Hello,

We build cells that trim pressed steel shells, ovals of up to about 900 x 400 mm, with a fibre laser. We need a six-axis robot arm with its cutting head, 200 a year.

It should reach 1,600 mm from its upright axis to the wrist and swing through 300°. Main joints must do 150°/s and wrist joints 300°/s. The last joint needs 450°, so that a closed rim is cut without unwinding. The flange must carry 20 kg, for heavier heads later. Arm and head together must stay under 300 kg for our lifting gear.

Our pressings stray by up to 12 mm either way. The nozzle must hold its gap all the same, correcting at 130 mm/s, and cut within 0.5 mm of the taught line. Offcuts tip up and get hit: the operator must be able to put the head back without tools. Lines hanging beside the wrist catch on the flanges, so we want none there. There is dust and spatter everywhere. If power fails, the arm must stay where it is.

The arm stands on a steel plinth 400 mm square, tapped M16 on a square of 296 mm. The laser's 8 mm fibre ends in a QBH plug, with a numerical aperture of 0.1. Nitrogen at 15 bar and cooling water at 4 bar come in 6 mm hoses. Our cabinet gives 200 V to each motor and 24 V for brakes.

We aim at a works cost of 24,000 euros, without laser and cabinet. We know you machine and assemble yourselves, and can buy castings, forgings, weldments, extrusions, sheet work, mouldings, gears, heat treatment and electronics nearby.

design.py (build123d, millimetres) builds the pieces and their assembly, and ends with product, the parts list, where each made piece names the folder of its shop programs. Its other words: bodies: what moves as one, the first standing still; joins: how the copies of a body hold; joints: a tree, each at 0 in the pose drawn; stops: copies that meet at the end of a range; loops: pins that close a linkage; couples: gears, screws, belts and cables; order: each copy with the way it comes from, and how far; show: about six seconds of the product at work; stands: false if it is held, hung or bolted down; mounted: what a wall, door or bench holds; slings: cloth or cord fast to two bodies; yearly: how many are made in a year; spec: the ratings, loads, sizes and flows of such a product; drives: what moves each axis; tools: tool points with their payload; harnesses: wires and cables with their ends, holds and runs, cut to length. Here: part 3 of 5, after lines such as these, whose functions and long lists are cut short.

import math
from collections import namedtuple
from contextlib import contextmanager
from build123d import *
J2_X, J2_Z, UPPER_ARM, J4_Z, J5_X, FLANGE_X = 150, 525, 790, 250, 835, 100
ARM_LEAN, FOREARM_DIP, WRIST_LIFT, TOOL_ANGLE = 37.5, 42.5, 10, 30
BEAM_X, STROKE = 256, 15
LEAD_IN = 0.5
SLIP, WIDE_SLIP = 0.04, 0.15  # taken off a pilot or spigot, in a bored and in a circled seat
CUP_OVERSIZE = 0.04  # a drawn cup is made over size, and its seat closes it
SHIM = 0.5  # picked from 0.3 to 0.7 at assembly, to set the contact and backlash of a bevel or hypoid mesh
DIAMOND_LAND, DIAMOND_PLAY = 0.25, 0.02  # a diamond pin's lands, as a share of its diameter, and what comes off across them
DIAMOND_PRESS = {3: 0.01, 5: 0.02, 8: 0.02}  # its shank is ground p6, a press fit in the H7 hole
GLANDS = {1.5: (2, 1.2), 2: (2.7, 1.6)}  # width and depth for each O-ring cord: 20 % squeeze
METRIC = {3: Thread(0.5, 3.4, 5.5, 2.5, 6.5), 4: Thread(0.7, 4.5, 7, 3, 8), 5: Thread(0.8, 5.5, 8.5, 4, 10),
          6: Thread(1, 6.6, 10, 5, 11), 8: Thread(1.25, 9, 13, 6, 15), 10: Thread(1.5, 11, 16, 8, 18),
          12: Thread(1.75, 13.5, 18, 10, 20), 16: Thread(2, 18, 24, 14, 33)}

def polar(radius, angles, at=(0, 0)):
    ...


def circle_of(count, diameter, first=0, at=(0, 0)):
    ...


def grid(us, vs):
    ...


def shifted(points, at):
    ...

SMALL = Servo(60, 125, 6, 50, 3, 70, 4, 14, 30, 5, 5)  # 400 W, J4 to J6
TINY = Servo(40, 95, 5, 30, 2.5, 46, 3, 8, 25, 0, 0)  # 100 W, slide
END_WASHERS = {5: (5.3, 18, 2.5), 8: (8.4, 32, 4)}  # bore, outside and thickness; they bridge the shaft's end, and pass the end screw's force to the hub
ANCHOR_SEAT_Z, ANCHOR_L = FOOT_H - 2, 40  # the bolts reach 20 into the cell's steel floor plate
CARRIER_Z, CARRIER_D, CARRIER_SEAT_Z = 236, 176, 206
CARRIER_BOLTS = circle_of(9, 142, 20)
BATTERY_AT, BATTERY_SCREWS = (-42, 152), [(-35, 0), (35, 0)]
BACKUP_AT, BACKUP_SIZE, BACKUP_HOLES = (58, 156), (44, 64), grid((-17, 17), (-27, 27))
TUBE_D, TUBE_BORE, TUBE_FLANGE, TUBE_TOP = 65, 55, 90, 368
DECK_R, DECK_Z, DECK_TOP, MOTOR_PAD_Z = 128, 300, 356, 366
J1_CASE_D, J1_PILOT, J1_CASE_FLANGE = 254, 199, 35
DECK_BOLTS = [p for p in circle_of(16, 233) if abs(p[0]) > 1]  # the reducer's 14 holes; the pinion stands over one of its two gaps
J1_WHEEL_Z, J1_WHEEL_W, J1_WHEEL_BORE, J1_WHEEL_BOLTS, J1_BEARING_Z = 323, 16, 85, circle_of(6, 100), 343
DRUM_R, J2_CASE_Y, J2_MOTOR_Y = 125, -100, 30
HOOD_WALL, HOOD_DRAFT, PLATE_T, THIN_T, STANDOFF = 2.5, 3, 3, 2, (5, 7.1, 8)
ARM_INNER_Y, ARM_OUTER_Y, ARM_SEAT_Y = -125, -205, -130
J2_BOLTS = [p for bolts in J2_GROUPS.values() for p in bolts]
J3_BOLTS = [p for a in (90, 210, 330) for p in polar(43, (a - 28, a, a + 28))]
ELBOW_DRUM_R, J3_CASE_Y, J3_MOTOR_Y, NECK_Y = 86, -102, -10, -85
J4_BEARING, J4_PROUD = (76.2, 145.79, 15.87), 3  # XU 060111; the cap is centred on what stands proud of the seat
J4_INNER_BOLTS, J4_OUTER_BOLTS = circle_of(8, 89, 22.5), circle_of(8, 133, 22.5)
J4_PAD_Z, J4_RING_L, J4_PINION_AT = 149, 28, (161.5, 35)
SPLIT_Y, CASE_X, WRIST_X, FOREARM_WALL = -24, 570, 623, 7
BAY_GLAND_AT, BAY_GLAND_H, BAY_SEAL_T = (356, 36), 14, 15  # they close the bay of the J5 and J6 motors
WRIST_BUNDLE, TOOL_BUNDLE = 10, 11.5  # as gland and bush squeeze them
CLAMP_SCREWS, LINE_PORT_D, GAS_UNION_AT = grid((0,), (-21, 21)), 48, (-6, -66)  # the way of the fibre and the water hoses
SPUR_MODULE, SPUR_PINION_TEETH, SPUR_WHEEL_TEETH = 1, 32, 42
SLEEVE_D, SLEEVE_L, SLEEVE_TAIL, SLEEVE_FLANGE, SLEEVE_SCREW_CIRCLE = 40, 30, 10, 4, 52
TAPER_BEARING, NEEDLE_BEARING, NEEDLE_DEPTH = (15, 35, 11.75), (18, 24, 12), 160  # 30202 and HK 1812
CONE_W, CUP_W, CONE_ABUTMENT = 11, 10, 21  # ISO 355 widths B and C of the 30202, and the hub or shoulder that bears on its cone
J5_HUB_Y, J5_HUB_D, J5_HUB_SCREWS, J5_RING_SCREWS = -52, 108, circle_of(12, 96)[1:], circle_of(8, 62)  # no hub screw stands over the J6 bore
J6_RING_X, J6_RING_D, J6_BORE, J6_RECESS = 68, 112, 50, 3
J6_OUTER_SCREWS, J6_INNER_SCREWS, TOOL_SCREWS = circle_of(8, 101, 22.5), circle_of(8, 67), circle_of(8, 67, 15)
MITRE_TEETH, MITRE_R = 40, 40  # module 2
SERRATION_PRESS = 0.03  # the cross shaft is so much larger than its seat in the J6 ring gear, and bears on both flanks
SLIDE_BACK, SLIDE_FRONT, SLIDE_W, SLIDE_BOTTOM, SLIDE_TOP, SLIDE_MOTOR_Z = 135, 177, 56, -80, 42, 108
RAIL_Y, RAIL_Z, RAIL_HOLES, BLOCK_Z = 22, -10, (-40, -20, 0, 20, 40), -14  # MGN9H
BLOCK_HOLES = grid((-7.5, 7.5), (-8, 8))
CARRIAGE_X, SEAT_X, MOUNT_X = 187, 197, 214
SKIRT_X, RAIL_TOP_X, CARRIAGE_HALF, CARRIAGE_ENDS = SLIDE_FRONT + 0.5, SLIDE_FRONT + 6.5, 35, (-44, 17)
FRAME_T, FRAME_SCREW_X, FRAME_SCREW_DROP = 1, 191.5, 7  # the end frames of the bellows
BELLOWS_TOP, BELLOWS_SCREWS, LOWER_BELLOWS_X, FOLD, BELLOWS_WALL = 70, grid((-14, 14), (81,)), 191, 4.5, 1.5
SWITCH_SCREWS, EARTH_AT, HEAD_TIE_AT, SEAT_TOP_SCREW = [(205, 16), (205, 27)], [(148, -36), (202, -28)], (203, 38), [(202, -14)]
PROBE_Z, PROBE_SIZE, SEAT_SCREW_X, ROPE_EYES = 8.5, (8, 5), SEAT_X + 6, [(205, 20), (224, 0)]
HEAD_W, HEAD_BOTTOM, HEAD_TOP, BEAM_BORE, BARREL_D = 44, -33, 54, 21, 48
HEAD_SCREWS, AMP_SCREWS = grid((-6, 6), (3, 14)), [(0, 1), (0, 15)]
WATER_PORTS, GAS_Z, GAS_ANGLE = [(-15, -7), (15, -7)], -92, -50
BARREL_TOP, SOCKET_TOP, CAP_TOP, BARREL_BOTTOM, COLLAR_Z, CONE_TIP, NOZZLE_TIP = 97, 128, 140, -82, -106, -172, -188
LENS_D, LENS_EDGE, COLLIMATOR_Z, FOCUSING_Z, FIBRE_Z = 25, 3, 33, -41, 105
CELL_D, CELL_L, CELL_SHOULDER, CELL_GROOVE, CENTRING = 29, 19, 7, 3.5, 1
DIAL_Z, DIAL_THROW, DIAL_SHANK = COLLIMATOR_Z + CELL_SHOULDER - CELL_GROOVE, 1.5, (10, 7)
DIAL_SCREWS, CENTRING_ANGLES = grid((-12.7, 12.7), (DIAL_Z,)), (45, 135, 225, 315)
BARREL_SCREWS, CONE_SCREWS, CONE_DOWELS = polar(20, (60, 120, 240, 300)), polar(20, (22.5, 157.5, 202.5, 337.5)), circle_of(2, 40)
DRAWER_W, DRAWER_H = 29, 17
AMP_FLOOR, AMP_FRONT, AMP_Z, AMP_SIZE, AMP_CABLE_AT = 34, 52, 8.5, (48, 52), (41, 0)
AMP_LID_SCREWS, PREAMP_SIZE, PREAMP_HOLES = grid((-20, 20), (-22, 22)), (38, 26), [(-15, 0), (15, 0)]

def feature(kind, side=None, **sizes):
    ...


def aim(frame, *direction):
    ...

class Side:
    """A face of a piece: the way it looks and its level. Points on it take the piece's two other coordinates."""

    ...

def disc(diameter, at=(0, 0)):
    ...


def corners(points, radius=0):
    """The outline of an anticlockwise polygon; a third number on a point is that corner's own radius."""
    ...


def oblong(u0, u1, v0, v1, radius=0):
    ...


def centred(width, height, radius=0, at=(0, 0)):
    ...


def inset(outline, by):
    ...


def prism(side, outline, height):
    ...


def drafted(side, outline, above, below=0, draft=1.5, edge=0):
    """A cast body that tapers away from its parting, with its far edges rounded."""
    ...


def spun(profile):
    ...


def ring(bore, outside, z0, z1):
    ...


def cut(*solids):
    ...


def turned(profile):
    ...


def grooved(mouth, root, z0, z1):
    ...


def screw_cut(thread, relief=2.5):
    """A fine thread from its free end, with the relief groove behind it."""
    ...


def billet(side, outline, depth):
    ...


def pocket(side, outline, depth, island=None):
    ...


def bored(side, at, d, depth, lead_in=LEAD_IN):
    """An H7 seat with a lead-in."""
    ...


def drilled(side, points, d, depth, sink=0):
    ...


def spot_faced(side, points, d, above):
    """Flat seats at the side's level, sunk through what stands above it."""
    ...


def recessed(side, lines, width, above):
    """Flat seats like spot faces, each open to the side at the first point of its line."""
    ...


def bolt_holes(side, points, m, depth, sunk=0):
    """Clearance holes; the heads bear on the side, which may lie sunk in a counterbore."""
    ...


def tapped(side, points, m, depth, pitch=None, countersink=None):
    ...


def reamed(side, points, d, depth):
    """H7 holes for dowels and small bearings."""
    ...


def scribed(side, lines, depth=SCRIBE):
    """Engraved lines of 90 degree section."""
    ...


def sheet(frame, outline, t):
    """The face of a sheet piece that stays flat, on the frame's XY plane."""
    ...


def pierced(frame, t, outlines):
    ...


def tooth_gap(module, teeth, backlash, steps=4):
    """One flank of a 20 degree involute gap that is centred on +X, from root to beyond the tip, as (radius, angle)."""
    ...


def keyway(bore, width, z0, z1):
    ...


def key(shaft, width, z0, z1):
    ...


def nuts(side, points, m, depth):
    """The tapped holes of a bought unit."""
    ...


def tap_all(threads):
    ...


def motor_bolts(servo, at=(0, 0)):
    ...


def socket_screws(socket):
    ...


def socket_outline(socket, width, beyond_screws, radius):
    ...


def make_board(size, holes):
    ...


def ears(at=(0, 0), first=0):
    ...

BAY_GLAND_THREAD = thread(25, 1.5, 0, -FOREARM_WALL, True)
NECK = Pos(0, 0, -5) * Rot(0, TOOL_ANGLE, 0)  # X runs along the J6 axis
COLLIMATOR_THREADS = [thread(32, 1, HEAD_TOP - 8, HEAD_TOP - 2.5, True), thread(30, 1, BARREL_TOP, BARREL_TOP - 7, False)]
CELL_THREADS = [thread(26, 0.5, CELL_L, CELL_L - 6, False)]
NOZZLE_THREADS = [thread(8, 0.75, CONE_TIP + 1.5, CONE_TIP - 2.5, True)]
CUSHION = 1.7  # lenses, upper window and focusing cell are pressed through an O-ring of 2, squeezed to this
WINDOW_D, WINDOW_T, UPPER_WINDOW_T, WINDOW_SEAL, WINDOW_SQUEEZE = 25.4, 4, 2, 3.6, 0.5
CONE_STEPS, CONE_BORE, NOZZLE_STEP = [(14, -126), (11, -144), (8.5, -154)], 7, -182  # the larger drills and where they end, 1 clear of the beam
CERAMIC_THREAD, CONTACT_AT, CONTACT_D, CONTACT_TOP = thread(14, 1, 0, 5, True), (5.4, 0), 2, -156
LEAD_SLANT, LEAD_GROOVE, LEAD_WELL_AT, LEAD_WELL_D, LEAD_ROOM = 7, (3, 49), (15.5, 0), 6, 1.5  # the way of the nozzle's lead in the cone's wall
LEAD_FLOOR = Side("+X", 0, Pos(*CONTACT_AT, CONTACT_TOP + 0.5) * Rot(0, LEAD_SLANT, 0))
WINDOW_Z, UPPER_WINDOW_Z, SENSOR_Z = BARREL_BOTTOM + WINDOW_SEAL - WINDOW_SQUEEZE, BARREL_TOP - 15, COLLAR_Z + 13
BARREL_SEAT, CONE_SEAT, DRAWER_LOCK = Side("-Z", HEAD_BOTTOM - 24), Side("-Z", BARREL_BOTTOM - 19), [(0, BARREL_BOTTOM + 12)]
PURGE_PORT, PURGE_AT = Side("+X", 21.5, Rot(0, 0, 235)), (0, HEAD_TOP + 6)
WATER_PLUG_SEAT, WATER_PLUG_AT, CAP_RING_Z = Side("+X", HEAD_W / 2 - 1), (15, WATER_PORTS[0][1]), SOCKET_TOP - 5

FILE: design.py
def make_head_body():
    half, top, bottom, ports = HEAD_W / 2, Side("+Z", HEAD_TOP), Side("-Z", HEAD_BOTTOM), Side("-Y", -16)
    with BuildPart() as body:
        billet(top, corners([(-half, -half, 14), (half, -half, 14), (half, half, 6), (-half, half, 6)]), HEAD_TOP - HEAD_BOTTOM)
        bored(top, (0, 0), 31, 12, 0)
        bored(top.up(-12), (0, 0), CELL_D, 23.5, 0)
        cut(prism(top, disc(32), -10))
        feature("tap", top, points=[(0, 0)], m=32, pitch=1, d=None, depth=12, thread_depth=10)
        drilled(top, [(0, 0)], BEAM_BORE, HEAD_TOP - HEAD_BOTTOM - 5)
        bored(bottom, (0, 0), 34, FOCUSING_Z - CELL_SHOULDER + CELL_L + CUSHION - HEAD_BOTTOM, 0.3)
        tapped(bottom, BARREL_SCREWS, 3, 8)
        reamed(Side("+Y", half), [(0, DIAL_Z)], DIAL_SHANK[0], 10)
        tapped(Side("+Y", half), DIAL_SCREWS, 5, 7)
        scribed(Side("+Y", half), [grid((0,), (DIAL_Z + 11, DIAL_Z + 15))])
        spot_faced(ports, WATER_PORTS, 10, 6)
        tapped(ports, WATER_PORTS, 5, 6)
        drilled(ports, WATER_PORTS, 3, 33.5)  # cooling water passes round three sides of the beam
        spot_faced(WATER_PLUG_SEAT, [WATER_PLUG_AT], 8, 1.5)
        tapped(WATER_PLUG_SEAT, [WATER_PLUG_AT], 4, 5.5)
        drilled(WATER_PLUG_SEAT, [WATER_PLUG_AT], 3, 36)
        tapped(Side("+X", half), AMP_SCREWS, 3, 7)
        tapped(Side("-X", -half), HEAD_SCREWS, 4, 7.5)
    return body.part

def make_lens_cell():  # the lens lies with its flat on the shoulder; the focus dial's pin runs in the groove
    d, seat, bore = CELL_D - SLIP, LENS_D + 0.1, CELL_THREADS[0]["d"]
    with BuildPart() as cell:
        turned([(BEAM_BORE, 0), (d, 0, 0.3), (d, CELL_L, 0.2), (bore, CELL_L), (bore, CELL_L - 7.5), (seat, CELL_L - 7.5), (seat, CELL_SHOULDER), (BEAM_BORE, CELL_SHOULDER)])
        grooved(d, 25, CELL_GROOVE - 1.52, CELL_GROOVE + 1.52)
        screw_cut(CELL_THREADS[0], relief=1.5)
    return cell.part


def make_focus_dial():  # a tick for each 2 mm of focus; two screw heads clamp its rim
    (shank, length), face = DIAL_SHANK, Side("+Z", 2)
    with BuildPart() as dial:
        turned([(0, -length), (shank - SLIP, -length, 0.3), (shank - SLIP, 0), (20, 0), (20, 2, 0.2), (9, 2), (9, 9, 0.8), (0, 9)])
        reamed(Side("-Z", -length), [(DIAL_THROW, 0)], 3, 5.8)
        scribed(face, [[polar(r, (math.degrees(math.acos(k / 3)),))[0] for r in (8.2 - 1.2 * (k == 0), 10.5)] for k in range(-3, 4)], 0.3)
    return dial.part


def make_collimator_barrel():
    with BuildPart() as barrel:
        turned([(BEAM_BORE, HEAD_TOP - 8), (32, HEAD_TOP - 8, 0.7), (32, HEAD_TOP), (43, HEAD_TOP, LEAD_IN),
                (43, BARREL_TOP, LEAD_IN), (30, BARREL_TOP), (30, BARREL_TOP - 9.5), (25.1, BARREL_TOP - 9.5), (25.1, UPPER_WINDOW_Z), (BEAM_BORE, UPPER_WINDOW_Z)])
        for each in COLLIMATOR_THREADS:
            screw_cut(each)
        tapped(PURGE_PORT, [PURGE_AT], 3, 12.5)
    return barrel.part


def make_dust_cap():  # an O-ring holds it in the socket until the fibre is plugged in
    with BuildPart() as cap:
        turned([(0, SOCKET_TOP - 10), (15.3, SOCKET_TOP - 10, 1), (15.3, SOCKET_TOP), (40, SOCKET_TOP, LEAD_IN), (40, CAP_TOP, 2), (0, CAP_TOP)])
        grooved(15.3, 12.2, CAP_RING_Z - GLANDS[2][0] / 2, CAP_RING_Z + GLANDS[2][0] / 2)
        recessed(Side("+Z", SOCKET_TOP + 2), [(polar(24, (a,))[0], polar(21, (a,))[0]) for a in range(15, 360, 30)], 4, CAP_TOP - SOCKET_TOP - 2)
    return cap.part


GAS_PORT = Side("+X", 23, Rot(0, 0, GAS_ANGLE))
SENSOR_PORT = Side("+X", 23)
DRAWER_SEAT, CENTRING_PORTS = Side("+Y", 23), [Side("+X", BARREL_D / 2, Rot(0, 0, angle)) for angle in CENTRING_ANGLES]


def drawer_outline(front, corner):
    half = DRAWER_W / 2
    return [(half - corner, front + corner, corner), (0, 0, half), (0, 9, 8.1), (0, 0, half), (corner - half, front + corner, corner)]


def make_focus_barrel():  # four set screws shift the focusing cell on its floor, to centre the beam in the nozzle
    bottom, room, floor, spigot = Side("-Z", BARREL_BOTTOM), CELL_D + 2 * CENTRING, FOCUSING_Z - CELL_SHOULDER, HEAD_BOTTOM + 5
    with BuildPart() as barrel:
        turned([(BEAM_BORE, BARREL_BOTTOM), (BARREL_D, BARREL_BOTTOM, LEAD_IN), (BARREL_D, HEAD_BOTTOM, 1), (34 - SLIP, HEAD_BOTTOM), (34 - SLIP, spigot, 0.3), (room, spigot),
                (room, floor), (BEAM_BORE, floor)])
        pocket(bottom, drawer_outline(-36, 8.5), DRAWER_H)
        spot_faced(BARREL_SEAT, BARREL_SCREWS, 6, BARREL_SEAT.level - BARREL_BOTTOM)
        bolt_holes(BARREL_SEAT, BARREL_SCREWS, 3, 25)
        tapped(bottom, CONE_SCREWS, 3, 8)
        reamed(bottom, CONE_DOWELS, 3, 4)
        spot_faced(DRAWER_SEAT, DRAWER_LOCK, 7, 1.5)
        bolt_holes(DRAWER_SEAT, DRAWER_LOCK, 3, 7)
        for side in CENTRING_PORTS:
            tapped(side, [(0, FOCUSING_Z)], 3, 10)
    return barrel.part


def make_window_drawer():  # the cutting gas stays under the window, inside its seal; the room above is open to the air
    bottom = Side("-Z", BARREL_BOTTOM + 0.2)
    with BuildPart() as drawer:
        billet(bottom, inset(drawer_outline(-24.5, 4), 0.1), DRAWER_H - 0.2 - SLIP)
        bored(bottom, (0, 0), WINDOW_D + 0.1, WINDOW_Z + WINDOW_T - bottom.level, 0)
        bored(Side("-Z", WINDOW_Z + WINDOW_T), (0, 0), BEAM_BORE, 10.5, 0)
        tapped(Side("+Y", 17), DRAWER_LOCK, 3, 8)
    return drawer.part


CONE_FLANK = [(17, CONE_TIP, LEAD_IN), (26, COLLAR_Z - 8), (32, COLLAR_Z), (BARREL_D, COLLAR_Z, 0.5), (BARREL_D, BARREL_BOTTOM, 1)]
LEAD_LINE = grid((0,), (0, LEAD_GROOVE[1]))


def make_sensor_cone():  # the nozzle's lead lies in the wall, outside the gas and the beam
    top, tip = Side("+Z", BARREL_BOTTOM), Side("-Z", CONE_TIP)
    smaller = [d for d, _ in CONE_STEPS[1:]] + [CONE_BORE]
    steps = [p for (d, z), under in zip(CONE_STEPS, smaller) for p in ((d, z), (under, z - (d - under) / 2 * math.tan(math.radians(20))))]
    with BuildPart() as cone:
        turned([(CONE_BORE, CONE_TIP), *CONE_FLANK, (19, BARREL_BOTTOM, 0.3), (19, COLLAR_Z + 1), (14, COLLAR_Z - 8), *steps])
        tapped(tip, [(0, 0)], CERAMIC_THREAD["d"], 7, pitch=CERAMIC_THREAD["pitch"])
        drilled(tip, [CONTACT_AT], CONTACT_D, CONTACT_TOP + 1 - CONE_TIP)
        recessed(LEAD_FLOOR, [LEAD_LINE], LEAD_GROOVE[0], 7)
        spot_faced(Side("-Z", SENSOR_Z + 2), [LEAD_WELL_AT], LEAD_WELL_D, 32)
        spot_faced(CONE_SEAT, CONE_SCREWS, 6, CONE_SEAT.level - COLLAR_Z)
        drilled(top, CONE_SCREWS, METRIC[3].clearance, 20)
        reamed(top, CONE_DOWELS, 3, 5)
        for port, z, seat, depth in ((GAS_PORT, GAS_Z, 10, 15.5), (SENSOR_PORT, SENSOR_Z, 8, 7.8)):
            spot_faced(port, [(0, z)], seat, 1.5)
            tapped(port, [(0, z)], 5, depth)
    return cone.part


def make_lead_potting():  # closes groove and well over the lead, flush with the cone
    with BuildPart() as potting:
        add(prism(LEAD_FLOOR.up(LEAD_ROOM), [(*p, LEAD_GROOVE[0] / 2) for p in LEAD_LINE], 5))
        add(prism(Side("-Z", COLLAR_Z + 2), disc(LEAD_WELL_D, LEAD_WELL_AT), 18))
        add(spun([(0, CONE_TIP), *CONE_FLANK, (0, BARREL_BOTTOM)]), mode=Mode.INTERSECT)
        cut(prism(Side("+Y", -LEAD_ROOM / 2), corners([(10, COLLAR_Z - 9), (15.5, COLLAR_Z + 1), (15.5, COLLAR_Z + 3), (10, COLLAR_Z + 3)]), LEAD_ROOM))
    return potting.part


def make_nozzle():
    seat = CONE_TIP - 4
    with BuildPart() as nozzle:
        turned([(1.5, NOZZLE_TIP), (3.5, NOZZLE_TIP), (7, seat - 6), (15, seat - 3), (15, seat), (8, seat), (8, seat + 5.5, 0.6), (4, seat + 5.5), (4, NOZZLE_STEP), (1.5, NOZZLE_STEP - 0.45)])
        screw_cut(NOZZLE_THREADS[0], relief=1.5)
    return nozzle.part


def make_amplifier_box():
    front, floor, at = Side("+X", AMP_FRONT), Side("+X", AMP_FLOOR), (0, AMP_Z)
    w, h = AMP_SIZE[0] / 2 - 3, AMP_SIZE[1] / 2 - 3
    room = corners([(7 - w, -h), (w - 7, -h), (w, 7 - h), (w, h - 7), (w - 7, h), (7 - w, h), (-w, h - 7), (-w, 7 - h)], 4.5)
    with BuildPart() as box:
        billet(front, centred(*AMP_SIZE, 3, at), AMP_FRONT - HEAD_W / 2)
        pocket(front, shifted(room, at), AMP_FRONT - AMP_FLOOR)
        pocket(Side("-X", HEAD_W / 2), centred(80, 90, 12, at), 8, island=centred(16, 46, 3, at))
        tapped(front, shifted(AMP_LID_SCREWS, at), 3, 7)
        tapped(floor, shifted(PREAMP_HOLES, at), 3, 6)
        bolt_holes(floor.up(-5), AMP_SCREWS, 3, 8, sunk=5)
        tapped(Side("+Z", AMP_Z + h + 3), [AMP_CABLE_AT], 8, 4, pitch=0.5)
        drilled(Side("-Z", AMP_Z - h - 3), [AMP_CABLE_AT], 7, 4)
    return box.part


def make_amplifier_lid():
    with BuildPart() as lid:
        sheet(Location(), centred(*AMP_SIZE, 3), THIN_T)
        pierced(Location(), THIN_T, [disc(METRIC[3].clearance, at) for at in AMP_LID_SCREWS])
    return lid.part


def make_preamplifier_board():
    return make_board(PREAMP_SIZE, PREAMP_HOLES)


def make_backup_board():
    return make_board(BACKUP_SIZE, BACKUP_HOLES)


# ================================================================ Bought units, to their catalogue sizes
def servo_outline(servo):
    """Square, with the corners cut away for the screws."""
    half = servo.frame / 2
    flat = (servo.bolt_circle / 2 - METRIC[servo.bolt].head / 2 - 1) * math.sqrt(2) - half
    other = half - 3 if servo is TINY else flat
    return corners([(half, -other), (half, flat), (flat, half), (-other, half), (-half, other), (-half, -flat), (-flat, -half), (other, -half)], 2)


def servo_sockets(servo):
    """Mouth, way out along Z and diameter of the power socket and of the encoder socket."""
    half = servo.frame / 2
    if servo is SMALL:
        return ((half + 7, 0, -0.78 * servo.length), -1, 16), ((0, 0, -servo.length - 3), -1, 11)
    if servo is TINY:
        return ((half + 19, -10, -0.58 * servo.length), 1, 14), ((half + 4.6, 8, -0.74 * servo.length), 1, 9)
    return ((half + 16, -19, -0.58 * servo.length), 1, 26), ((half + 16, 19, -0.74 * servo.length), 1, 15)


def add_socket(servo, which, length):
    (x, y, z), way, d = servo_sockets(servo)[which]
    add(prism(Side("+Z", z), disc(d, (x, y)), -way * length))
    if x:
        add(prism(Side("+Z", z - way * (length - 1)), oblong(0.25 * servo.frame, x, y - d / 3, y + d / 3), way * 0.08 * servo.length))


def make_servo_stator(servo):
    with BuildPart() as stator:
        add(prism(Side("-Z"), centred(servo.frame, servo.frame, 0.08 * servo.frame), servo.flange))
        add(prism(Side("-Z"), servo_outline(servo), 0.56 * servo.length))
        add(spun([(0, 0), (servo.pilot - SLIP, 0), (servo.pilot - SLIP, servo.pilot_h, LEAD_IN), (0, servo.pilot_h)]))
        cut(spun([(0, -servo.length), (0.48 * servo.frame, -servo.length), (0.48 * servo.frame, -servo.flange), (servo.shaft + 4.1, -servo.flange), (servo.shaft + 4.1, 9), (0, 9)]))
        bolt_holes(Side("+Z"), motor_bolts(servo), servo.bolt, servo.flange)
    return stator.part


def make_servo_brake(servo):
    with BuildPart() as brake:
        add(prism(Side("-Z", -0.56 * servo.length), servo_outline(servo), 0.22 * servo.length))
        add_socket(servo, 0, 0.18 * servo.length)
        cut(prism(Side("-Z"), disc(servo.shaft + 4.1), servo.length))
    return brake.part


def make_servo_encoder(servo):
    with BuildPart() as encoder:
        add(prism(Side("-Z", -0.78 * servo.length), servo_outline(servo) if servo is TINY else disc(0.72 * servo.frame), 0.22 * servo.length))
        fillet(encoder.edges().group_by(Axis.Z)[0], 0.035 * servo.frame)
        add_socket(servo, 1, 6 if servo is SMALL else 0.18 * servo.length)
    return encoder.part


def shaft_end(servo):
    return nuts(Side("+Z", servo.shaft_l), [(0, 0)], servo.end_screw, 2.6 * servo.end_screw) if servo.end_screw else []


def make_servo_rotor(servo):
    journal, core, tail, shoulder = servo.shaft + 4, 0.48 * servo.frame - 1, 0.1 - 0.78 * servo.length, servo.pilot_h + 1
    with BuildPart() as rotor:
        add(spun([(0, tail), (journal, tail), (journal, -0.52 * servo.length), (core, -0.52 * servo.length), (core, -servo.flange - 0.1), (journal, -servo.flange - 0.1),
                  (journal, shoulder), (servo.shaft, shoulder), (servo.shaft, servo.shaft_l, LEAD_IN), (0, servo.shaft_l)]))
        if servo.key:
            key(servo.shaft, servo.key, shoulder + 3, servo.shaft_l - 2)
        if servo.end_screw:
            tap_all(shaft_end(servo))
    return rotor.part


J1_CARRIER_NUTS = nuts(Side("-Z", CARRIER_Z), CARRIER_BOLTS, 12, 24)
J1_CASE_SEAT = Side("-Z", DECK_Z - J1_CASE_FLANGE)
J1_CENTRE_NUTS = nuts(Side("+Z", J1_WHEEL_Z), J1_WHEEL_BOLTS, 6, 11)


def cycloid_profile(d, z0, z1):
    """Flank of a carrier: its two plates, with the two cycloidal discs between them."""
    step = (z1 - z0) / 4
    return [p for k in (1, 2, 3) for p in ((d, z0 + k * step - 0.5), (d - 6, z0 + k * step - 0.5), (d - 6, z0 + k * step + 0.5), (d, z0 + k * step + 0.5))]


def make_j1_carrier():
    d = CARRIER_D - SLIP
    with BuildPart() as carrier:
        add(spun([(TUBE_D + 0.2, CARRIER_Z, 1), (d, CARRIER_Z, LEAD_IN), *cycloid_profile(d, 244, 309), (d, 309), (84, 309), (84, 285), (TUBE_D + 0.2, 285)]))
        tap_all(J1_CARRIER_NUTS)
    return carrier.part


def make_j1_case():
    with BuildPart() as case:
        add(spun([(CARRIER_D + 0.1, CARRIER_Z + 4), (J1_CASE_D, CARRIER_Z + 4, 1.5), (J1_CASE_D, DECK_Z, 1), (J1_PILOT - SLIP, DECK_Z), (J1_PILOT - SLIP, DECK_Z + 10, 1), (CARRIER_D + 0.1, DECK_Z + 10)]))
        spot_faced(J1_CASE_SEAT, DECK_BOLTS, 17, 26)
        bolt_holes(J1_CASE_SEAT, DECK_BOLTS, 10, J1_CASE_FLANGE + 1)
    return case.part


def make_j1_centre_gear():
    with BuildPart() as gear:
        add(spun([(68, 285.1), (83.9, 285.1), (83.9, 311), (112, 311), (112, J1_WHEEL_Z), (J1_WHEEL_BORE - SLIP, J1_WHEEL_Z), (J1_WHEEL_BORE - SLIP, J1_BEARING_Z),
                  (80, J1_BEARING_Z), (80, J1_BEARING_Z + 10, LEAD_IN), (68, J1_BEARING_Z + 10)]))
        tap_all(J1_CENTRE_NUTS)
    return gear.part


def make_reducer_case(rv):
    with BuildPart() as case:
        add(spun([(rv.output + 0.1, -rv.body_h), (rv.body - SLIP, -rv.body_h, 1), (rv.body - SLIP, 0), (rv.flange, 0), (rv.flange, rv.flange_h, 1), (rv.output + 0.1, rv.flange_h)]))
        bolt_holes(Side("+Z", rv.flange_h - rv.bolt - 1), circle_of(rv.bolts, rv.bolt_circle), rv.bolt, rv.flange_h, sunk=rv.bolt + 1)
    return case.part


J2_OUTPUT_NUTS = nuts(Side("+Z", J2_CASE_Y - ARM_SEAT_Y), J2_BOLTS, 12, 22)
J3_OUTPUT_NUTS = nuts(Side("+Z", J3_CASE_Y - ARM_SEAT_Y), J3_BOLTS, 10, 17)


def make_reducer_output(rv, threads, cranks):
    d, face = rv.output - SLIP, threads[0]["from"][2]
    with BuildPart() as output:
        add(spun([(28, 1 - rv.body_h), (d, 1 - rv.body_h), *cycloid_profile(d, -rv.body_h, rv.flange_h), (d, face, LEAD_IN), (28, face)]))
        cut(*(prism(Side("+Z", face), disc(rv.output / 8, at), -face - rv.body_h) for at in cranks))  # grease passes the crank bearings
        tap_all(threads)
    return output.part


def draw_screw_seat(servo, rv):
    return Side("+Z", rv.input_l - servo.end_screw - 1)


def make_input_gear(servo, rv):
    start, socket, bore, length = servo.pilot_h + 1, servo.shaft + 16, servo.shaft, rv.input_l
    with BuildPart() as gear:
        add(spun([(bore, start, LEAD_IN), (socket, start), (socket, servo.shaft_l + 10, 3), (20, servo.shaft_l + 10), (20, length - 14), (27.8, length - 14), (27.8, length, 1),
                  (0, length), (0, servo.shaft_l + 1), (bore, servo.shaft_l + 1)]))
        keyway(servo.shaft, servo.key, start, servo.shaft_l)
        bolt_holes(draw_screw_seat(servo, rv), [(0, 0)], servo.end_screw, rv.draw_screw, sunk=servo.end_screw + 1)
    return gear.part


def make_ring(bore, outside, width, holes=(), m=0, sunk=0):
    """A bearing ring, washer or window."""
    with BuildPart() as part:
        add(ring(bore, outside, 0, width))
        if holes:
            drilled(Side("+Z", width), holes, METRIC[m].clearance, width + 1)
        if sunk:
            spot_faced(Side("+Z", width - sunk), holes, METRIC[m].counterbore + 2, sunk)
    return part.part


def make_inner_ring(bore, outside, width):
    return make_ring(bore, bore + 0.32 * (outside - bore), width)


def make_outer_ring(bore, outside, width):
    return make_ring(bore + 0.32 * (outside - bore) + 0.1, outside, width)


def make_taper_cone():  # with its rollers; its back face is z = 0
    bore, _, width = TAPER_BEARING
    with BuildPart() as cone:
        add(spun([(bore, 0, 0.6), (24, 0), (24, width - CUP_W), (30.9, width - CUP_W), (26.9, CONE_W), (bore, CONE_W, 0.3)]))
    return cone.part


def make_taper_cup():
    _, outside, width = TAPER_BEARING
    with BuildPart() as cup:
        add(spun([(31, width - CUP_W), (outside, width - CUP_W, 0.3), (outside, width, 0.6), (27, width), (27, CONE_W)]))
    return cup.part


def make_lip_seal(shaft, outside, width):
    with BuildPart() as seal:
        add(spun([(shaft, 0.8), (shaft + 2.4, 0.8), (shaft + 2.4, width - 1.5), (outside - 2.4, width - 1.5), (outside - 2.4, 0), (outside, 0), (outside, width), (shaft + 1, width)]))
    return seal.part


HYPOID_END = nuts(Side("-Z", -33.5), [(0, 0)], 5, 13)


def make_hypoid_pinion(heel, toe, d):
    shaft, shank = TAPER_BEARING[0], NEEDLE_BEARING[0] - SLIP
    with BuildPart() as pinion:
        add(spun([(0, -33.5), (10, -33.5, LEAD_IN), (10, -9.5), (shaft, -9.5), (shaft, SLEEVE_L), (CONE_ABUTMENT, SLEEVE_L), (CONE_ABUTMENT, SLEEVE_L + 4), (shank, SLEEVE_L + 6),
                  (shank, heel - 5), (d, heel), (d - 1.5, toe), (0, toe)]))
        cut(make_parallel_key())
        tap_all(HYPOID_END)
    return pinion.part


def make_parallel_key():  # DIN 6885, 3 x 3 x 18, as it lies in a 10 mm shaft
    with BuildPart() as parallel_key:
        with Locations((4.7, 0, -22)):
            Box(3, 2.98, 18)
    return parallel_key.part


def make_j4_ring_gear():
    length = J4_RING_L
    with BuildPart() as gear:
        add(spun([(J4_BEARING[0], 0), (102, 0), (108, length - 14), (130, length - 6), (130, length), (104, length), (104, length - 10), (J4_BEARING[0], length - 10)]))
        bolt_holes(Side("-Z"), J4_INNER_BOLTS, 6, length - 10)
    return gear.part


def make_j5_ring_gear():
    with BuildPart() as gear:
        add(spun([(46, SHIM), (85, SHIM), (85, 4), (100, 4), (100, 12), (76, 12), (76, 7), (46, 7)]))
        bolt_holes(Side("+Z", 3), J5_RING_SCREWS, 4, 4, sunk=4)
    return gear.part


def serration(oversize=0):  # DIN 5481, 12 x 14
    return corners([p for pair in zip(circle_of(31, 14.2 + oversize), circle_of(31, 12 + oversize, 180 / 31)) for p in pair])


J6_PULLER_NUTS = nuts(Side("+Z", 10.5), circle_of(2, 34), 4, 5.5)


def make_j6_ring_gear():  # goes on warm, and is drawn off by its two tapped holes
    with BuildPart() as gear:
        add(spun([(0, 1.5), (17.2, 1.5), (17.2, SHIM), (23, SHIM), (23, 5), (66, 5), (66, 12), (46, 12), (46, 10.5), (0, 10.5)]))
        cut(prism(Side("+Z"), serration(), 12))
        tap_all(J6_PULLER_NUTS)
    return gear.part


MITRE_RING_NUTS = nuts(Side("+Z", J6_RING_X - SHIM), J6_INNER_SCREWS, 4, 11)
MITRE_END = nuts(Side("+Z", 88), [(0, 0)], 5, 13)


def make_mitre_gear(hub, phase):
    """The pitch cone's apex is the origin."""
    module, face, cone = 2 * MITRE_R / MITRE_TEETH, 0.87, MITRE_R * math.sqrt(2)
    on_back = lambda rise, share: (2 * share * (MITRE_R + rise / math.sqrt(2)), share * (MITRE_R - rise / math.sqrt(2)))
    root, flank = tooth_gap(module, MITRE_TEETH * math.sqrt(2), 0.12, steps=2)
    flat = [polar(r, (way * a,))[0] for way, points in ((1, [root, *flank[1:]]), (-1, [*flank[:0:-1], root])) for r, a in points]
    heel = [Vector(on_back(r - cone, 1)[0] / 2, t, on_back(r - cone, 1)[1]) for r, t in flat]
    gap = Solid.make_loft([Wire.make_polygon([p * share for p in heel]) for share in (face - 0.03, 1.03)], ruled=True)
    with BuildPart() as gear:
        toe = on_back(-1.75 * module, face)
        add(spun([toe, on_back(module, face), on_back(module, 1), on_back(-1.75 * module, 1), *hub, (hub[-1][0], toe[1])]))
        cut(*(Rot(0, 0, 360 * (k + phase) / MITRE_TEETH) * gap for k in range(MITRE_TEETH)))
    return gear.part


def make_mitre_ring():
    with BuildPart() as gear:
        add(make_mitre_gear([(76, 50), (76, J6_RING_X - SHIM), (55, J6_RING_X - SHIM)], 0))
        tap_all(MITRE_RING_NUTS)
    return gear.part


def make_mitre_pinion():
    with BuildPart() as gear:
        add(make_mitre_gear([(66, 46), (23, 46), (23, 49 - SHIM), (17, 49 - SHIM), (17, 79), (0, 79)], 0.5))
        add(prism(Side("+Z", 88), serration(SERRATION_PRESS), -11))
        tap_all(MITRE_END)
    return gear.part


def make_screw(m, length):  # ISO 4762
    with BuildPart() as screw:
        add(spun([(0, -length), (m, -length, min(0.12 * m, 0.6)), (m, 0), (METRIC[m].head, 0), (METRIC[m].head, m, 0.09 * m), (0, m)]))
        with BuildSketch(Plane.XY.offset(m)):
            RegularPolygon(METRIC[m].key / 2, 6, major_radius=False)
        extrude(amount=-0.55 * m, mode=Mode.SUBTRACT)
    return screw.part


def make_button_screw(length):  # ISO 7380, M5
    with BuildPart() as screw:
        add(spun([(0, -length), (5, -length, 0.6), (5, 0), (9.5, 0), (9.5, 0.4), (8.6, 1.1), (3.8, 2.75), (0, 2.75)]))
        with BuildSketch(Plane.XY.offset(2.75)):
            RegularPolygon(1.5, 6, major_radius=False)
        extrude(amount=-2, mode=Mode.SUBTRACT)
    return screw.part


def make_dowel(d, length):  # ISO 2338
    with BuildPart() as dowel:
        add(spun([(0, 0), (d, 0, 0.1 * d), (d, length, 0.1 * d), (0, length)]))
    return dowel.part


def make_diamond_pin(d, length):  # its upper half is relieved along X, and bears on two lands across it
    shank, head, land = d + DIAMOND_PRESS[d], d - DIAMOND_PLAY, DIAMOND_LAND * d / 2
    rise = math.sqrt(head ** 2 / 4 - land ** 2) + land / math.tan(math.radians(30))
    waist = rise * math.tan(math.radians(30))
    with BuildPart() as pin:
        add(spun([(0, length / 2), (head, length / 2), (head, length, 0.1 * d), (0, length)]))
        add(prism(Side("+Z"), corners([(waist, 0), (0, rise), (-waist, 0), (0, -rise)]), length), mode=Mode.INTERSECT)
        add(spun([(0, 0), (shank, 0, 0.1 * d), (shank, length / 2), (0, length / 2)]))
    return pin.part


def make_stud_piece(d, height, m, length, edge, key_size=0):
    """A buffer or plug: a round body on a threaded stud."""
    with BuildPart() as piece:
        add(spun([(0, -length), (m, -length, LEAD_IN), (m, 0), (d, 0), (d, height, edge), (0, height)]))
        if key_size:
            cut(prism(Side("+Z", height), corners(circle_of(6, key_size / math.cos(math.pi / 6))), -0.6 * key_size))
    return piece.part


def make_taper_plug():  # DIN 906, M10x1
    with BuildPart() as plug:
        add(spun([(0, -7), (10, -7, LEAD_IN), (10, 1, LEAD_IN), (0, 1)]))
        with BuildSketch(Plane.XY.offset(1)):
            RegularPolygon(2.5, 6, major_radius=False)
        extrude(amount=-4, mode=Mode.SUBTRACT)
    return plug.part


def make_lifting_eye():  # DIN 580, M10: 170 kg each on a slanted sling
    with BuildPart() as eye:
        add(spun([(0, -17), (10, -17, LEAD_IN), (10, 0), (25, 0), (25, 4), (15, 9), (0, 9)]))
        with Locations(Pos(0, 0, 23) * Rot(90, 0, 0)):
            Torus(17.5, 4.8)
    return eye.part


def make_needle_bearing():
    bore, outside, width = NEEDLE_BEARING
    return make_ring(bore, outside + CUP_OVERSIZE, width)


def make_panel_socket(size):
    with BuildPart() as socket:
        add(prism(Side("+Z"), socket_outline(size, 43, 10, 4), 4))
        add(prism(Side("+Z"), socket_outline(size, 43, -10, 5), 26))
        add(prism(Side("-Z"), socket_outline(size, 34, -18, 3), 14))
        cut(prism(Side("+Z", 14), socket_outline(size, 35, -18, 3), 12))
        bolt_holes(Side("+Z", 4), socket_screws(size), 4, 5)
    return socket.part


def make_battery_case():
    with BuildPart() as case:
        add(prism(Side("+Z"), centred(80, 64, 4), 4))
        add(drafted(Side("+Z", 4), centred(60, 60, 6), 8, edge=2))
        add(prism(Side("-Z"), centred(56, 56, 5), 56))
        bolt_holes(Side("+Z", 4), BATTERY_SCREWS, 4, 5)
    return case.part


def make_tie_mount():
    with BuildPart() as mount:
        add(prism(Side("+Z"), centred(14, 14, 3), 8))
        cut(prism(Side("+X", -8), oblong(-3, 3, 4.5, 6.5), 16))
        bolt_holes(Side("+Z", 2), [(0, 0)], 5, 3, sunk=6)
    return mount.part


def make_line_clamp():  # for the 8 mm fibre and two 6 mm hoses, which are pressed in through its slits along X
    with BuildPart() as clamp:
        add(prism(Side("+Z"), centred(14, 52, 4), 3))
        add(prism(Side("+X", -7), oblong(-16, 16, 1, 13, 1.5), 14))
        for y, d in ((-10, 6), (0, 8), (10, 6)):
            cut(prism(Side("+X", -8), disc(d, (y, 8)), 16), prism(Side("+X", -8), centred(d - 1.5, 6, 0, (y, 11)), 16))
        bolt_holes(Side("+Z", 3), CLAMP_SCREWS, 4, 4)
    return clamp.part


def make_line_grommet():  # its slit membrane passes the fibre and the water hoses
    with BuildPart() as grommet:
        add(spun([(0, -1), (LINE_PORT_D - 6, -1), (LINE_PORT_D - 6, -PLATE_T - 1.5), (LINE_PORT_D + 2, -PLATE_T - 1.5, 0.9), (LINE_PORT_D + 2, -PLATE_T), (LINE_PORT_D, -PLATE_T),
                  (LINE_PORT_D, 0), (LINE_PORT_D + 7, 0), (LINE_PORT_D + 7, 2, 1), (0, 2)]))
    return grommet.part


def make_cable_bush():  # holds the tool's harness on the J6 axis in the adapter
    with BuildPart() as bush:
        add(spun([(TOOL_BUNDLE, 0, 2), (26, 0, 1), (26, 14, 1), (TOOL_BUNDLE, 14, 2)]))
    return bush.part


def make_cable_gland():  # its insert seals round each lead and grips it
    d = BAY_GLAND_THREAD["d"]
    with BuildPart() as gland:
        add(spun([(0, -FOREARM_WALL), (d, -FOREARM_WALL, LEAD_IN), (d, 0), (28, 0), (28, BAY_GLAND_H, 2), (0, BAY_GLAND_H)]))
        with BuildSketch():
            RegularPolygon(15, 6, major_radius=False)
        extrude(amount=6)
        cut(spun([(0, -FOREARM_WALL), (20, -FOREARM_WALL), (WRIST_BUNDLE, 2), (WRIST_BUNDLE, BAY_GLAND_H - 2), (14, BAY_GLAND_H), (0, BAY_GLAND_H)]))
    return gland.part


def make_tube_liner():  # keeps the twisting harnesses off the steel of the cable tube
    with BuildPart() as liner:
        add(spun([(50, -48, 1), (TUBE_BORE + 0.08, -48, LEAD_IN), (TUBE_BORE + 0.08, 0), (63, 0), (63, 2), (50, 2, 1)]))
    return liner.part


def make_grommet(bore, hole, wall):
    with BuildPart() as grommet:
        add(spun([(bore, -wall - 1), (hole + 1.2, -wall - 1, LEAD_IN), (hole + 1.2, -wall), (hole, -wall), (hole, 0), (hole + 3, 0), (hole + 3, wall / 2, LEAD_IN), (bore, wall / 2, LEAD_IN)]))
    return grommet.part


def make_blanking_cap(hole):  # snaps into a motor cover
    with BuildPart() as cap:
        add(spun([(hole - 2, -6), (hole - 0.6, -6), (hole + 0.8, -HOOD_WALL - 0.1), (hole - 0.1, -HOOD_WALL - 0.1), (hole - 0.1, 0), (hole + 6, 0), (hole + 6, 9, 2), (0, 9), (0, 7), (hole - 2, 7)]))
    return cap.part


def make_rail():  # MGN9, 95 long
    with BuildPart() as rail:
        add(prism(Side("+Z"), centred(9, 95), 6.5))
        spot_faced(Side("+Z", 3), [(0, v) for v in RAIL_HOLES], 6, 3.5)
        drilled(Side("+Z", 3), [(0, v) for v in RAIL_HOLES], 3.5, 4)
    return rail.part


BLOCK_NUTS = nuts(Side("+Z", 10), BLOCK_HOLES, 3, 3)


def make_guide_block():  # MGN9H
    with BuildPart() as block:
        add(prism(Side("+Z", 2), centred(20, 40), 8))
        cut(prism(Side("+Z"), centred(9.06, 42), 6.53))
        tap_all(BLOCK_NUTS)
    return block.part


NUT_SEAT_Z, COUPLING_Z = BLOCK_Z + 8, 62
DRIVE_END_D, DRIVE_END_Z = 5, COUPLING_Z - 2  # the coupling grips a plain end, over which the lock nut passes to its thread


def make_ball_screw():
    with BuildPart() as screw:
        add(spun([(0, -35), (8, -35, LEAD_IN), (8, SLIDE_TOP), (6, SLIDE_TOP), (6, DRIVE_END_Z), (DRIVE_END_D, DRIVE_END_Z + LEAD_IN),
                  (DRIVE_END_D, COUPLING_Z + 11, LEAD_IN), (0, COUPLING_Z + 11)]))
    return screw.part


def make_ball_nut():
    with BuildPart() as nut:
        add(spun([(8.06, -8), (14, -8, LEAD_IN), (14, 0), (16, 0), (16, 20, LEAD_IN), (8.06, 20)]))
        cut(*(prism(Side("+Z", 12), centred(20, 4, 0, (0, y)), 9) for y in (-9, 9)))  # spanner flats, 14 across
    return nut.part


def make_nut(m, flats, height, collar=0):
    wide = 1.2 * flats
    with BuildPart() as nut:
        with BuildSketch():
            RegularPolygon(flats / 2, 6, major_radius=False)
        extrude(amount=height)
        add(spun([(m, 0), (wide, 0, 0.11 * flats), (wide, height, 0.11 * flats), (m, height)]), mode=Mode.INTERSECT)
        if collar:
            add(spun([(m, height), (0.94 * flats, height), (0.8 * flats, height + collar), (m, height + collar)]))
    return nut.part


def make_set_screw():  # ISO 4026, M3 x 8
    with BuildPart() as screw:
        add(spun([(0, -8), (3, -8, 0.36), (3, 0), (0, 0)]))
        with BuildSketch():
            RegularPolygon(0.75, 6, major_radius=False)
        extrude(amount=-3, mode=Mode.SUBTRACT)
    return screw.part


def make_hose_clip():  # the hose lies along X
    with BuildPart() as clip:
        add(prism(Side("+Z"), centred(10, 12, 2), 1))
        add(prism(Side("+X", -3), corners([(-4.5, 0), (4.5, 0), (4.5, 9, 4), (-4.5, 9, 4)]), 6))
        cut(prism(Side("+X", -3), disc(6, (0, 4.5)), 6))
    return clip.part


def make_sensor_socket():  # its block swivels on the stud
    with BuildPart() as socket:
        add(spun([(0, -5), (5, -5, LEAD_IN), (5, 0), (8, 0), (8, 3), (0, 3)]))
        add(prism(Side("+X", -7), oblong(-15, 7, 1.5, 19, 3), 14))
    return socket.part


def make_amplifier_socket():
    with BuildPart() as socket:
        add(spun([(0, -3), (8, -3, 0.3), (8, 0), (0, 0)]))
        add(prism(Side("+Z"), corners(circle_of(6, 12.7), 0.5), 4))
    return socket.part

def make_fibre_socket():  # QBH: two pins take the plug's bayonet and the ring locks it; its contacts close the fibre's interlock
    nose, bore = UPPER_WINDOW_Z + UPPER_WINDOW_T + CUSHION, 15.52
    with BuildPart() as socket:
        add(spun([(12, nose), (24.8, nose, 0.3), (24.8, BARREL_TOP - 7), (30, BARREL_TOP - 7, 0.7), (30, BARREL_TOP), (38, BARREL_TOP), (38, FIBRE_Z), (36, FIBRE_Z), (36, FIBRE_Z + 0.6),
                  (41, FIBRE_Z + 0.6, 1.5), (41, SOCKET_TOP, 1), (bore, SOCKET_TOP, LEAD_IN), (bore, FIBRE_Z), (12, FIBRE_Z)]))
        add([prism(Side(way, x), disc(2, (0, SOCKET_TOP - 14)), 3) for way, x in (("+X", 6.5), ("-X", -6.5))])
    return socket.part


COUPLING_SCREWS = [(6.2, 5), (6.2, 27)]
COUPLING_NUTS = nuts(Side("-Y", 0.5), COUPLING_SCREWS, 3, 8)


def make_coupling():
    with BuildPart() as coupling:
        add(spun([(DRIVE_END_D, 0), (20, 0, LEAD_IN), (20, 10), (17, 10), (17, 12), (20, 12), (20, 20), (17, 20), (17, 22), (20, 22), (20, 32, LEAD_IN), (8, 32), (8, 12), (DRIVE_END_D, 12)]))
        cut(*(prism(Side("+Z", z - 5.5), oblong(0, 11, -0.5, 0.5), 11) for _, z in COUPLING_SCREWS))
        bolt_holes(Side("-Y", -3.4), COUPLING_SCREWS, 3, 3, sunk=8)
        tap_all(COUPLING_NUTS)
    return coupling.part


def pleats(half, crest, z0, z1, count):
    """Folded cloth over three sides of the guideway."""
    folds = [(crest - FOLD * (k % 2 == 0), z0 + (z1 - z0) * k / (2 * count)) for k in range(2 * count + 1)]
    outer, inner = (prism(Side("+Y", wall - half), corners([(SKIRT_X - wall, z0), *shifted(folds, (-wall, 0)), (SKIRT_X - wall, z1)]), 2 * (half - wall)) for wall in (0, BELLOWS_WALL))
    return outer - inner


def make_bellows():  # comes with its upper end plate, whose tab is screwed to the motor bracket
    tab = Side("+X", SLIDE_FRONT + FRAME_T)
    with BuildPart() as bellows:
        add(pleats(32, SEAT_X - 0.5, CARRIAGE_ENDS[1] + FRAME_T, BELLOWS_TOP, 7))
        add(prism(Side("+Z", BELLOWS_TOP), oblong(SLIDE_FRONT, SEAT_X - FOLD, -32, 32), FRAME_T))
        add(prism(tab, oblong(-19, 19, BELLOWS_TOP, BELLOWS_SCREWS[0][1] + 5), -FRAME_T))
        bolt_holes(tab, BELLOWS_SCREWS, 3, 2)
    return bellows.part


def make_lower_bellows():
    with BuildPart() as bellows:
        add(pleats(SLIDE_W / 2 + 0.5, LOWER_BELLOWS_X, SLIDE_BOTTOM, CARRIAGE_ENDS[0] - FRAME_T, 6))
    return bellows.part


BUNDLE, TONGUE_CUFF, SLEEVE_WIDTH, CLOTH = 22, 29.4, 48, 0.8


def make_cuff_tie(t):
    """A cable tie round a sleeve's cuff and the sheet between two slots; the cuff's axis is X."""
    loop = [(0, 0, BUNDLE / 2), *((y, z - BUNDLE / 2, 0.001) for y, z in ((-10, -t), (10, -t)))]
    with BuildPart() as tie:
        add(prism(Side("+X", -2.4), inset(loop, -1.2), 4.8))
        add(prism(Side("+X", -3.5), oblong(BUNDLE / 2 + 0.5, BUNDLE / 2 + 6, -4, 3, 1), 7))
        cut(prism(Side("+X", -4), loop, 8))
    return tie.part


def make_cable_sleeve(points):
    """Loose cloth round a loop of the harness, gathered to a cuff at each end."""
    path = Edge.make_spline([Vector(p) for p in points[1:-1]], tangents=[Vector(b) - Vector(a) for a, b in (points[:2], points[-2:])])
    folds, planes = round(path.length / 19), [Plane(points[0], z_dir=path % 0)]
    for at, along in [(path @ (k / folds), path % (k / folds)) for k in range(folds + 1)] + [(points[-1], path % 1)]:
        planes.append(Plane(at, x_dir=planes[-1].y_dir.cross(along), z_dir=along))

    def section(k, wall):
        loose = 1 < k < len(planes) - 2
        crease = lambda a: 2.2 * math.sin(2.3 * k + 2 * math.sin(a + k)) + 1.4 * math.sin(2 * a + 0.9 * k)
        radii = [(SLEEVE_WIDTH / 2 + crease(math.radians(a)) if loose else (BUNDLE if k < 2 else TONGUE_CUFF) / 2, a) for a in range(0, 360, 30)]
        return planes[k] * Wire([Edge.make_spline([Vector(*polar(r - wall, (a,))[0]) for r, a in radii], periodic=True, parameters=list(range(13)))])

    outer, inner = ([section(k, wall) for k in range(len(planes))] for wall in (0, CLOTH))
    sides = [Face.make_surface_from_curves(a.edge(), b.edge()) for wires in (outer, inner) for a, b in zip(wires, wires[1:])]
    with BuildPart() as sleeve:
        add(Solid(Shell(sides + [Face(outer[k], [inner[k]]) for k in (0, -1)])))
    return sleeve.part


def make_crash_switch():
    with BuildPart() as switch:
        add(prism(Side("-Y", -26), oblong(SEAT_X + 1, MOUNT_X - 1, 3, 32, 2), 7))
        bolt_holes(Side("-Y", -33), SWITCH_SCREWS, 3, 8)
    return switch.part


def make_crash_probe():  # looks across the parting between the four balls, which opens whichever way the head tips
    width, height = PROBE_SIZE
    with BuildPart() as probe:
        add(prism(Side("+X", MOUNT_X - 1 - height), oblong(-26, 4, PROBE_Z - width / 2, PROBE_Z + width / 2, 0.5), height - 0.2))
    return probe.part


def make_safety_rope():  # catches the head when it breaks away, and earths it
    span, leg = math.dist(*ROPE_EYES), 8
    with BuildPart() as rope:
        with BuildSketch(Plane.XZ.offset(-leg)):
            with Locations((0, 1.25)):
                Circle(1)
        revolve(axis=Axis((span / 2, leg, 0), (0, 0, -1)), revolution_arc=180)
        add([prism(Side("+Z"), [(x, 0, 4.5), (x, leg - 1, 2)], 2.5) for x in (0, span)])
        bolt_holes(Side("+Z", 2.5), grid((0, span), (0,)), 4, 3)
    return rope.part


def make_ball():
    with BuildPart() as ball:
        Sphere(3)
    return ball.part


def make_o_ring(bore, cord):
    with BuildPart() as o_ring:
        Torus((bore + cord) / 2, cord / 2)
    return o_ring.part


def make_lens(focal_length):
    radius = 0.45 * focal_length  # fused silica at 1070 nm
    crown = LENS_EDGE + radius - math.sqrt(radius ** 2 - LENS_D ** 2 / 4)
    with BuildPart() as lens:
        with BuildSketch(Plane.XZ):
            with BuildLine():
                Polyline((0, crown), (0, 0), (LENS_D / 2, 0), (LENS_D / 2, LENS_EDGE))
                TangentArc((0, crown), (LENS_D / 2, LENS_EDGE), tangent=(1, 0))
            make_face()
        revolve(axis=Axis.Z)
    return lens.part


def make_lens_ring():
    with BuildPart() as lens_ring:
        add(ring(BEAM_BORE, CELL_THREADS[0]["d"], 0, 5))
        cut(prism(Side("+Z", 4), centred(30, 1.5), 1))
    return lens_ring.part


def make_window_seal():  # the gas spreads its two lips
    with BuildPart() as window_seal:
        add(spun([(21, 0), (23, 0), (WINDOW_D + 0.2, WINDOW_SQUEEZE), (WINDOW_D + 0.2, WINDOW_SEAL), (21, WINDOW_SEAL), (21, WINDOW_SEAL - 1), (23, WINDOW_SEAL / 2), (21, 1)]))
    return window_seal.part


def make_ceramic_ring():
    with BuildPart() as ceramic:
        add(spun([(8, -4), (16.5, -4, LEAD_IN), (16.5, 0), (CERAMIC_THREAD["d"], 0), (CERAMIC_THREAD["d"], 5, LEAD_IN), (8, 5)]))
    return ceramic.part


def make_contact_pin():  # its plunger is pushed in by 1 of its 2 mm, by the gilt ring on top of the ceramic
    d, tip = CONTACT_D - SLIP, CONE_TIP + 5
    with BuildPart() as pin:
        add(spun([(0, tip), (1, tip, 0.2), (1, tip + 2), (d, tip + 2), (d, CONTACT_TOP), (0, CONTACT_TOP)]))
    return pin.part


ELBOW_FITTING_MOUTH = (0, 16, 12)


def make_elbow_fitting():  # push-in, M5 to a 6 mm hose
    with BuildPart() as fitting:
        add(spun([(0, -4), (5, -4), (5, 0), (9, 0), (9, 6.2), (13, 6.2), (13, 19, 2), (0, 19)]))
        add(prism(Side("+Y", ELBOW_FITTING_MOUTH[1]), disc(11, (0, ELBOW_FITTING_MOUTH[2])), -16))
        cut(prism(Side("+Z", -4), disc(2.5), 15), prism(Side("+Y", ELBOW_FITTING_MOUTH[1]), disc(6, (0, ELBOW_FITTING_MOUTH[2])), -18))
    return fitting.part


def make_bulkhead_union():
    with BuildPart() as union:
        add(spun([(6, -14), (14, -14, 1), (14, 0), (19, 0), (19, 4), (13, 4), (13, 8), (6, 8)]))
    return union.part


# ================================================================ Where each copy stands, in the order of assembly
FLOOR = Pos(0, 0, ANCHOR_L - ANCHOR_SEAT_Z)
ARM = FLOOR * Pos(J2_X, 0, J2_Z) * Rot(0, -ARM_LEAN, 0)
ELBOW = ARM * Pos(0, 0, UPPER_ARM) * Rot(0, ARM_LEAN + FOREARM_DIP, 0)
FOREARM = ELBOW * Pos(0, 0, J4_Z)
WRIST = FOREARM * Pos(J5_X, 0, 0) * Rot(0, -WRIST_LIFT, 0)
FLANGE = WRIST * Pos(FLANGE_X, 0, 0)
TOOL = FLANGE * NECK.inverse()
HEAD = TOOL * Pos(BEAM_X, 0, 0)

# Screws go in with thread locker, plugs and fittings with thread sealant; faces of a gear chamber without O-ring or gasket get liquid sealant
PLACES, BODIES, JOINS, ORDER, JOINTS, COUPLES, SCREWS, DOWELS, O_RINGS = {}, {"base": []}, [], [[]], [], [], {}, {}, {}


def on(frame, way, level=0):
    return Side(way, level, frame)


def via(frame, *points):
    return [list((frame * Pos(*p)).position) for p in points]


def carried(frame, side):
    return Side(side.way, side.level, frame * side.frame)


def place(piece, body, location):
    PLACES.setdefault(piece, []).append(location)
    BODIES.setdefault(body, []).append(f"{piece}-{len(PLACES[piece])}")
    return BODIES[body][-1]


def step(names, side, travel):
    ORDER[-1].append({"put": names, "from": list(side.normal), "travel": travel} if ORDER[-1] else {"put": names})
    return names


def put(piece, body, location, side=None, travel=60, **joins):
    name = step([place(piece, body, location)], side, travel)[0]
    JOINS.extend([name, other, how] for how, other in joins.items())
    return name


@contextmanager
def group(name, side, travel):
    ORDER.append([])
    yield
    steps = ORDER.pop()
    ORDER[-1].append({"group": name, "steps": steps})
    step(["@" + name], side, travel)


def screws(body, side, points, m, length, standard="ISO4762"):
    piece = f"{'Screw' if standard == 'ISO4762' else 'Button screw'} M{m}x{length}"
    SCREWS[piece] = {"bought": f"{standard} M{m}x{length}", "finish": "blackened steel"}
    return step([place(piece, body, side.at(*p)) for p in points], side, length + 4)


def from_the_side(axis, clear):
    """The screws of the last step stand under an overhang: each is brought in across the axis, then run down."""
    last = ORDER[-1].pop()
    for name in last["put"]:
        piece, number = name.rsplit("-", 1)
        off = PLACES[piece][int(number) - 1].position - axis.origin
        outward = (off - axis.normal * off.dot(axis.normal)).normalized()
        ORDER[-1].append({"put": [name], "path": [list(Vector(last["from"]) * last["travel"]), list(outward * clear)]})


def dowels(body, side, points, d, length, holder, sunk=None, pilot=None):
    """Pins pressed into the holder, by half their length unless told otherwise.
    Where a pilot or a first pin centres the joint, the next is a diamond pin, relieved toward it, which takes up the scatter of their distance."""
    piece, diamond, floor = f"Dowel {d}x{length}", f"Diamond pin {d}x{length}", side.up(-(sunk or length / 2))
    DOWELS[piece] = {"bought": f"ISO2338 {d}x{length}"}
    pins = [] if pilot else [place(piece, body, floor.at(*points[0]))]
    for at in points[len(pins):]:
        DOWELS[diamond] = {"bought": f"straight diamond locating pin {d} x {length}, hardened and ground, shank p6", "finish": "steel", "material": "steel"}
        pins.append(place(diamond, body, meshing(floor.at(*at), floor.point(*(pilot or points[0])))))
    for name in step(pins, side, length):
        JOINS.append([name, holder, "press"])


def seal(body, side, at, bore, cord, travel=30, **joins):
    """An O-ring with its middle plane on the side."""
    piece = f"O-ring {bore}x{cord}"
    O_RINGS[piece] = {"bought": f"ORING {bore}x{cord}"}
    return put(piece, body, side.at(*at), side, travel, **joins)


def gland_seal(body, side, at, bore, cord):
    seal(body, side.up(-GLANDS[cord][1] / 2), at, bore, cord)


def grease_plug(body, frame, side, at):
    put("Grease plug", body, carried(frame, side).at(*at), carried(frame, side), 20)


def taper_plug(body, frame, side, at):
    put("Taper plug", body, carried(frame, side).at(*at), carried(frame, side), 15)


def hinge(name, parent, body, location, limits=None, **more):
    JOINTS.append({"name": name, "type": "hinge", "on": parent, "moves": body, "at": list(location.position), "axis": list(aim(location, 0, 0, 1)),
                   **({"range": limits} if limits else {}), **more})


def couple(follows, drive, ratio, follower, driver, **more):
    COUPLES.append({"follows": follows, "drive": drive, "ratio": ratio, "between": [follower, driver], **more})


def bearing(kind, inner_body, outer_body, location, side, travel=40, shaft=None, housing=None):
    rings = step([place(f"{kind} inner ring", inner_body, location), place(f"{kind} outer ring", outer_body, location)], side, travel)
    JOINS.extend([name, seat, "press"] for name, seat in zip(rings, (shaft, housing)) if seat)
    return rings


def end_screw(body, side, m):
    put(f"End washer M{m}", body, side.at(), side, 20)
    screws(body, side.up(END_WASHERS[m][2]), [(0, 0)], m, {5: 12, 8: 20}[m])


def meshing(location, toward, teeth=None):
    """Turns a gear so that a tooth faces its mate, or, given its number of teeth, a gap."""
    there = (location.inverse() * Pos(toward)).position
    return location * Rot(0, 0, math.degrees(math.atan2(there.Y, there.X)) + (180 / teeth if teeth else 0))


MOTORS = {}


def motor(axis, size, servo, body, side, at, turn, screw_length, pinion=None, wheel=None, rv=None):
    """A servo on its seat, with its sockets turned about the shaft. It carries a pinion (name and teeth) or the input gear of the reducer rv."""
    seat = side.at(*at) * Rot(180, 0, 0) * Rot(0, 0, turn)
    shaft, rotor = meshing(seat, wheel, pinion[1]) if pinion else seat, f"{axis} rotor"
    parts = [place(f"{size} servo {part}", body, seat) for part in ("stator", "brake", "encoder")] + [place(f"{size} servo rotor", rotor, shaft)]
    MOTORS[axis], gear = (servo, seat, parts), None
    if pinion or rv:
        gland_seal(body, side, at, servo.pilot, 1.5)
        with group(f"{axis} motor", side, (rv.input_l if rv else servo.shaft_l) + 30):
            step(parts, side, 0)
            if rv:
                gear = put(f"{axis} input gear", rotor, shaft, on(shaft, "+Z"))
                screws(rotor, carried(shaft, draw_screw_seat(servo, rv)), [(0, 0)], servo.end_screw, rv.draw_screw)
            else:
                gear = put(pinion[0], rotor, shaft * Pos(0, 0, servo.pilot_h + 1), on(shaft, "+Z"))
                end_screw(rotor, on(shaft, "+Z", servo.shaft_l + 0.5), servo.end_screw)
    else:
        step(parts, side, servo.shaft_l + 30)
    screws(body, on(seat, "-Z", -servo.flange), motor_bolts(servo), servo.bolt, screw_length)
    hinge(rotor, body, rotor, seat)
    return gear or parts[3]


def cartridge(axis, body, side, at, motor_at, ear, travel):
    """A hypoid pinion with its bearings, sleeve and spur wheel; gives the wheel's copy."""
    frame, sleeve = (meshing(side.at(*at) * Rot(180, 0, 0), side.point(*toward)) for toward in (motor_at, ears(at, ear)[0]))
    shaft, head, tail = f"{axis} pinion", on(frame, "+Z"), on(frame, "-Z", -34)
    put("Pinion shim", body, sleeve * Pos(0, 0, -SHIM), side, 20)
    with group(f"{axis} pinion cartridge", side, travel):
        seats = {"housing": put("Short pinion sleeve", body, sleeve), "shaft": f"{axis} hypoid pinion-1"}
        bearing("Bearing 30202", shaft, body, frame * Pos(0, 0, SLEEVE_L) * Rot(180, 0, 0), head, **seats)
        put(f"{axis} hypoid pinion", shaft, frame, head, 90)
        put("Short pinion spacer", shaft, frame * Pos(0, 0, CONE_W - SLEEVE_TAIL), tail, 70)
        bearing("Bearing 30202", shaft, body, frame * Pos(0, 0, -SLEEVE_TAIL), tail, **seats)
        put("Parallel key", shaft, frame, on(frame, "+X"), 10)
    screws(body, side.up(SHIM + SLEEVE_FLANGE), ears(at, ear), 4, 12)
    wheel = put("Spur wheel", shaft, frame * Pos(0, 0, -SLEEVE_TAIL) * Rot(180, 0, 0), tail, 30)
    end_screw(shaft, tail, 5)
    hinge(shaft, body, shaft, frame)
    return wheel


def wrist_motor(axis, body, side, at, turn, wheel, wheel_at):
    pinion = motor(axis, "Small", SMALL, body, side, at, turn, 12, ("Motor pinion", SPUR_PINION_TEETH), side.point(*wheel_at))
    couple(f"{axis} rotor", f"{axis} pinion", -SPUR_WHEEL_TEETH / SPUR_PINION_TEETH, pinion, wheel)
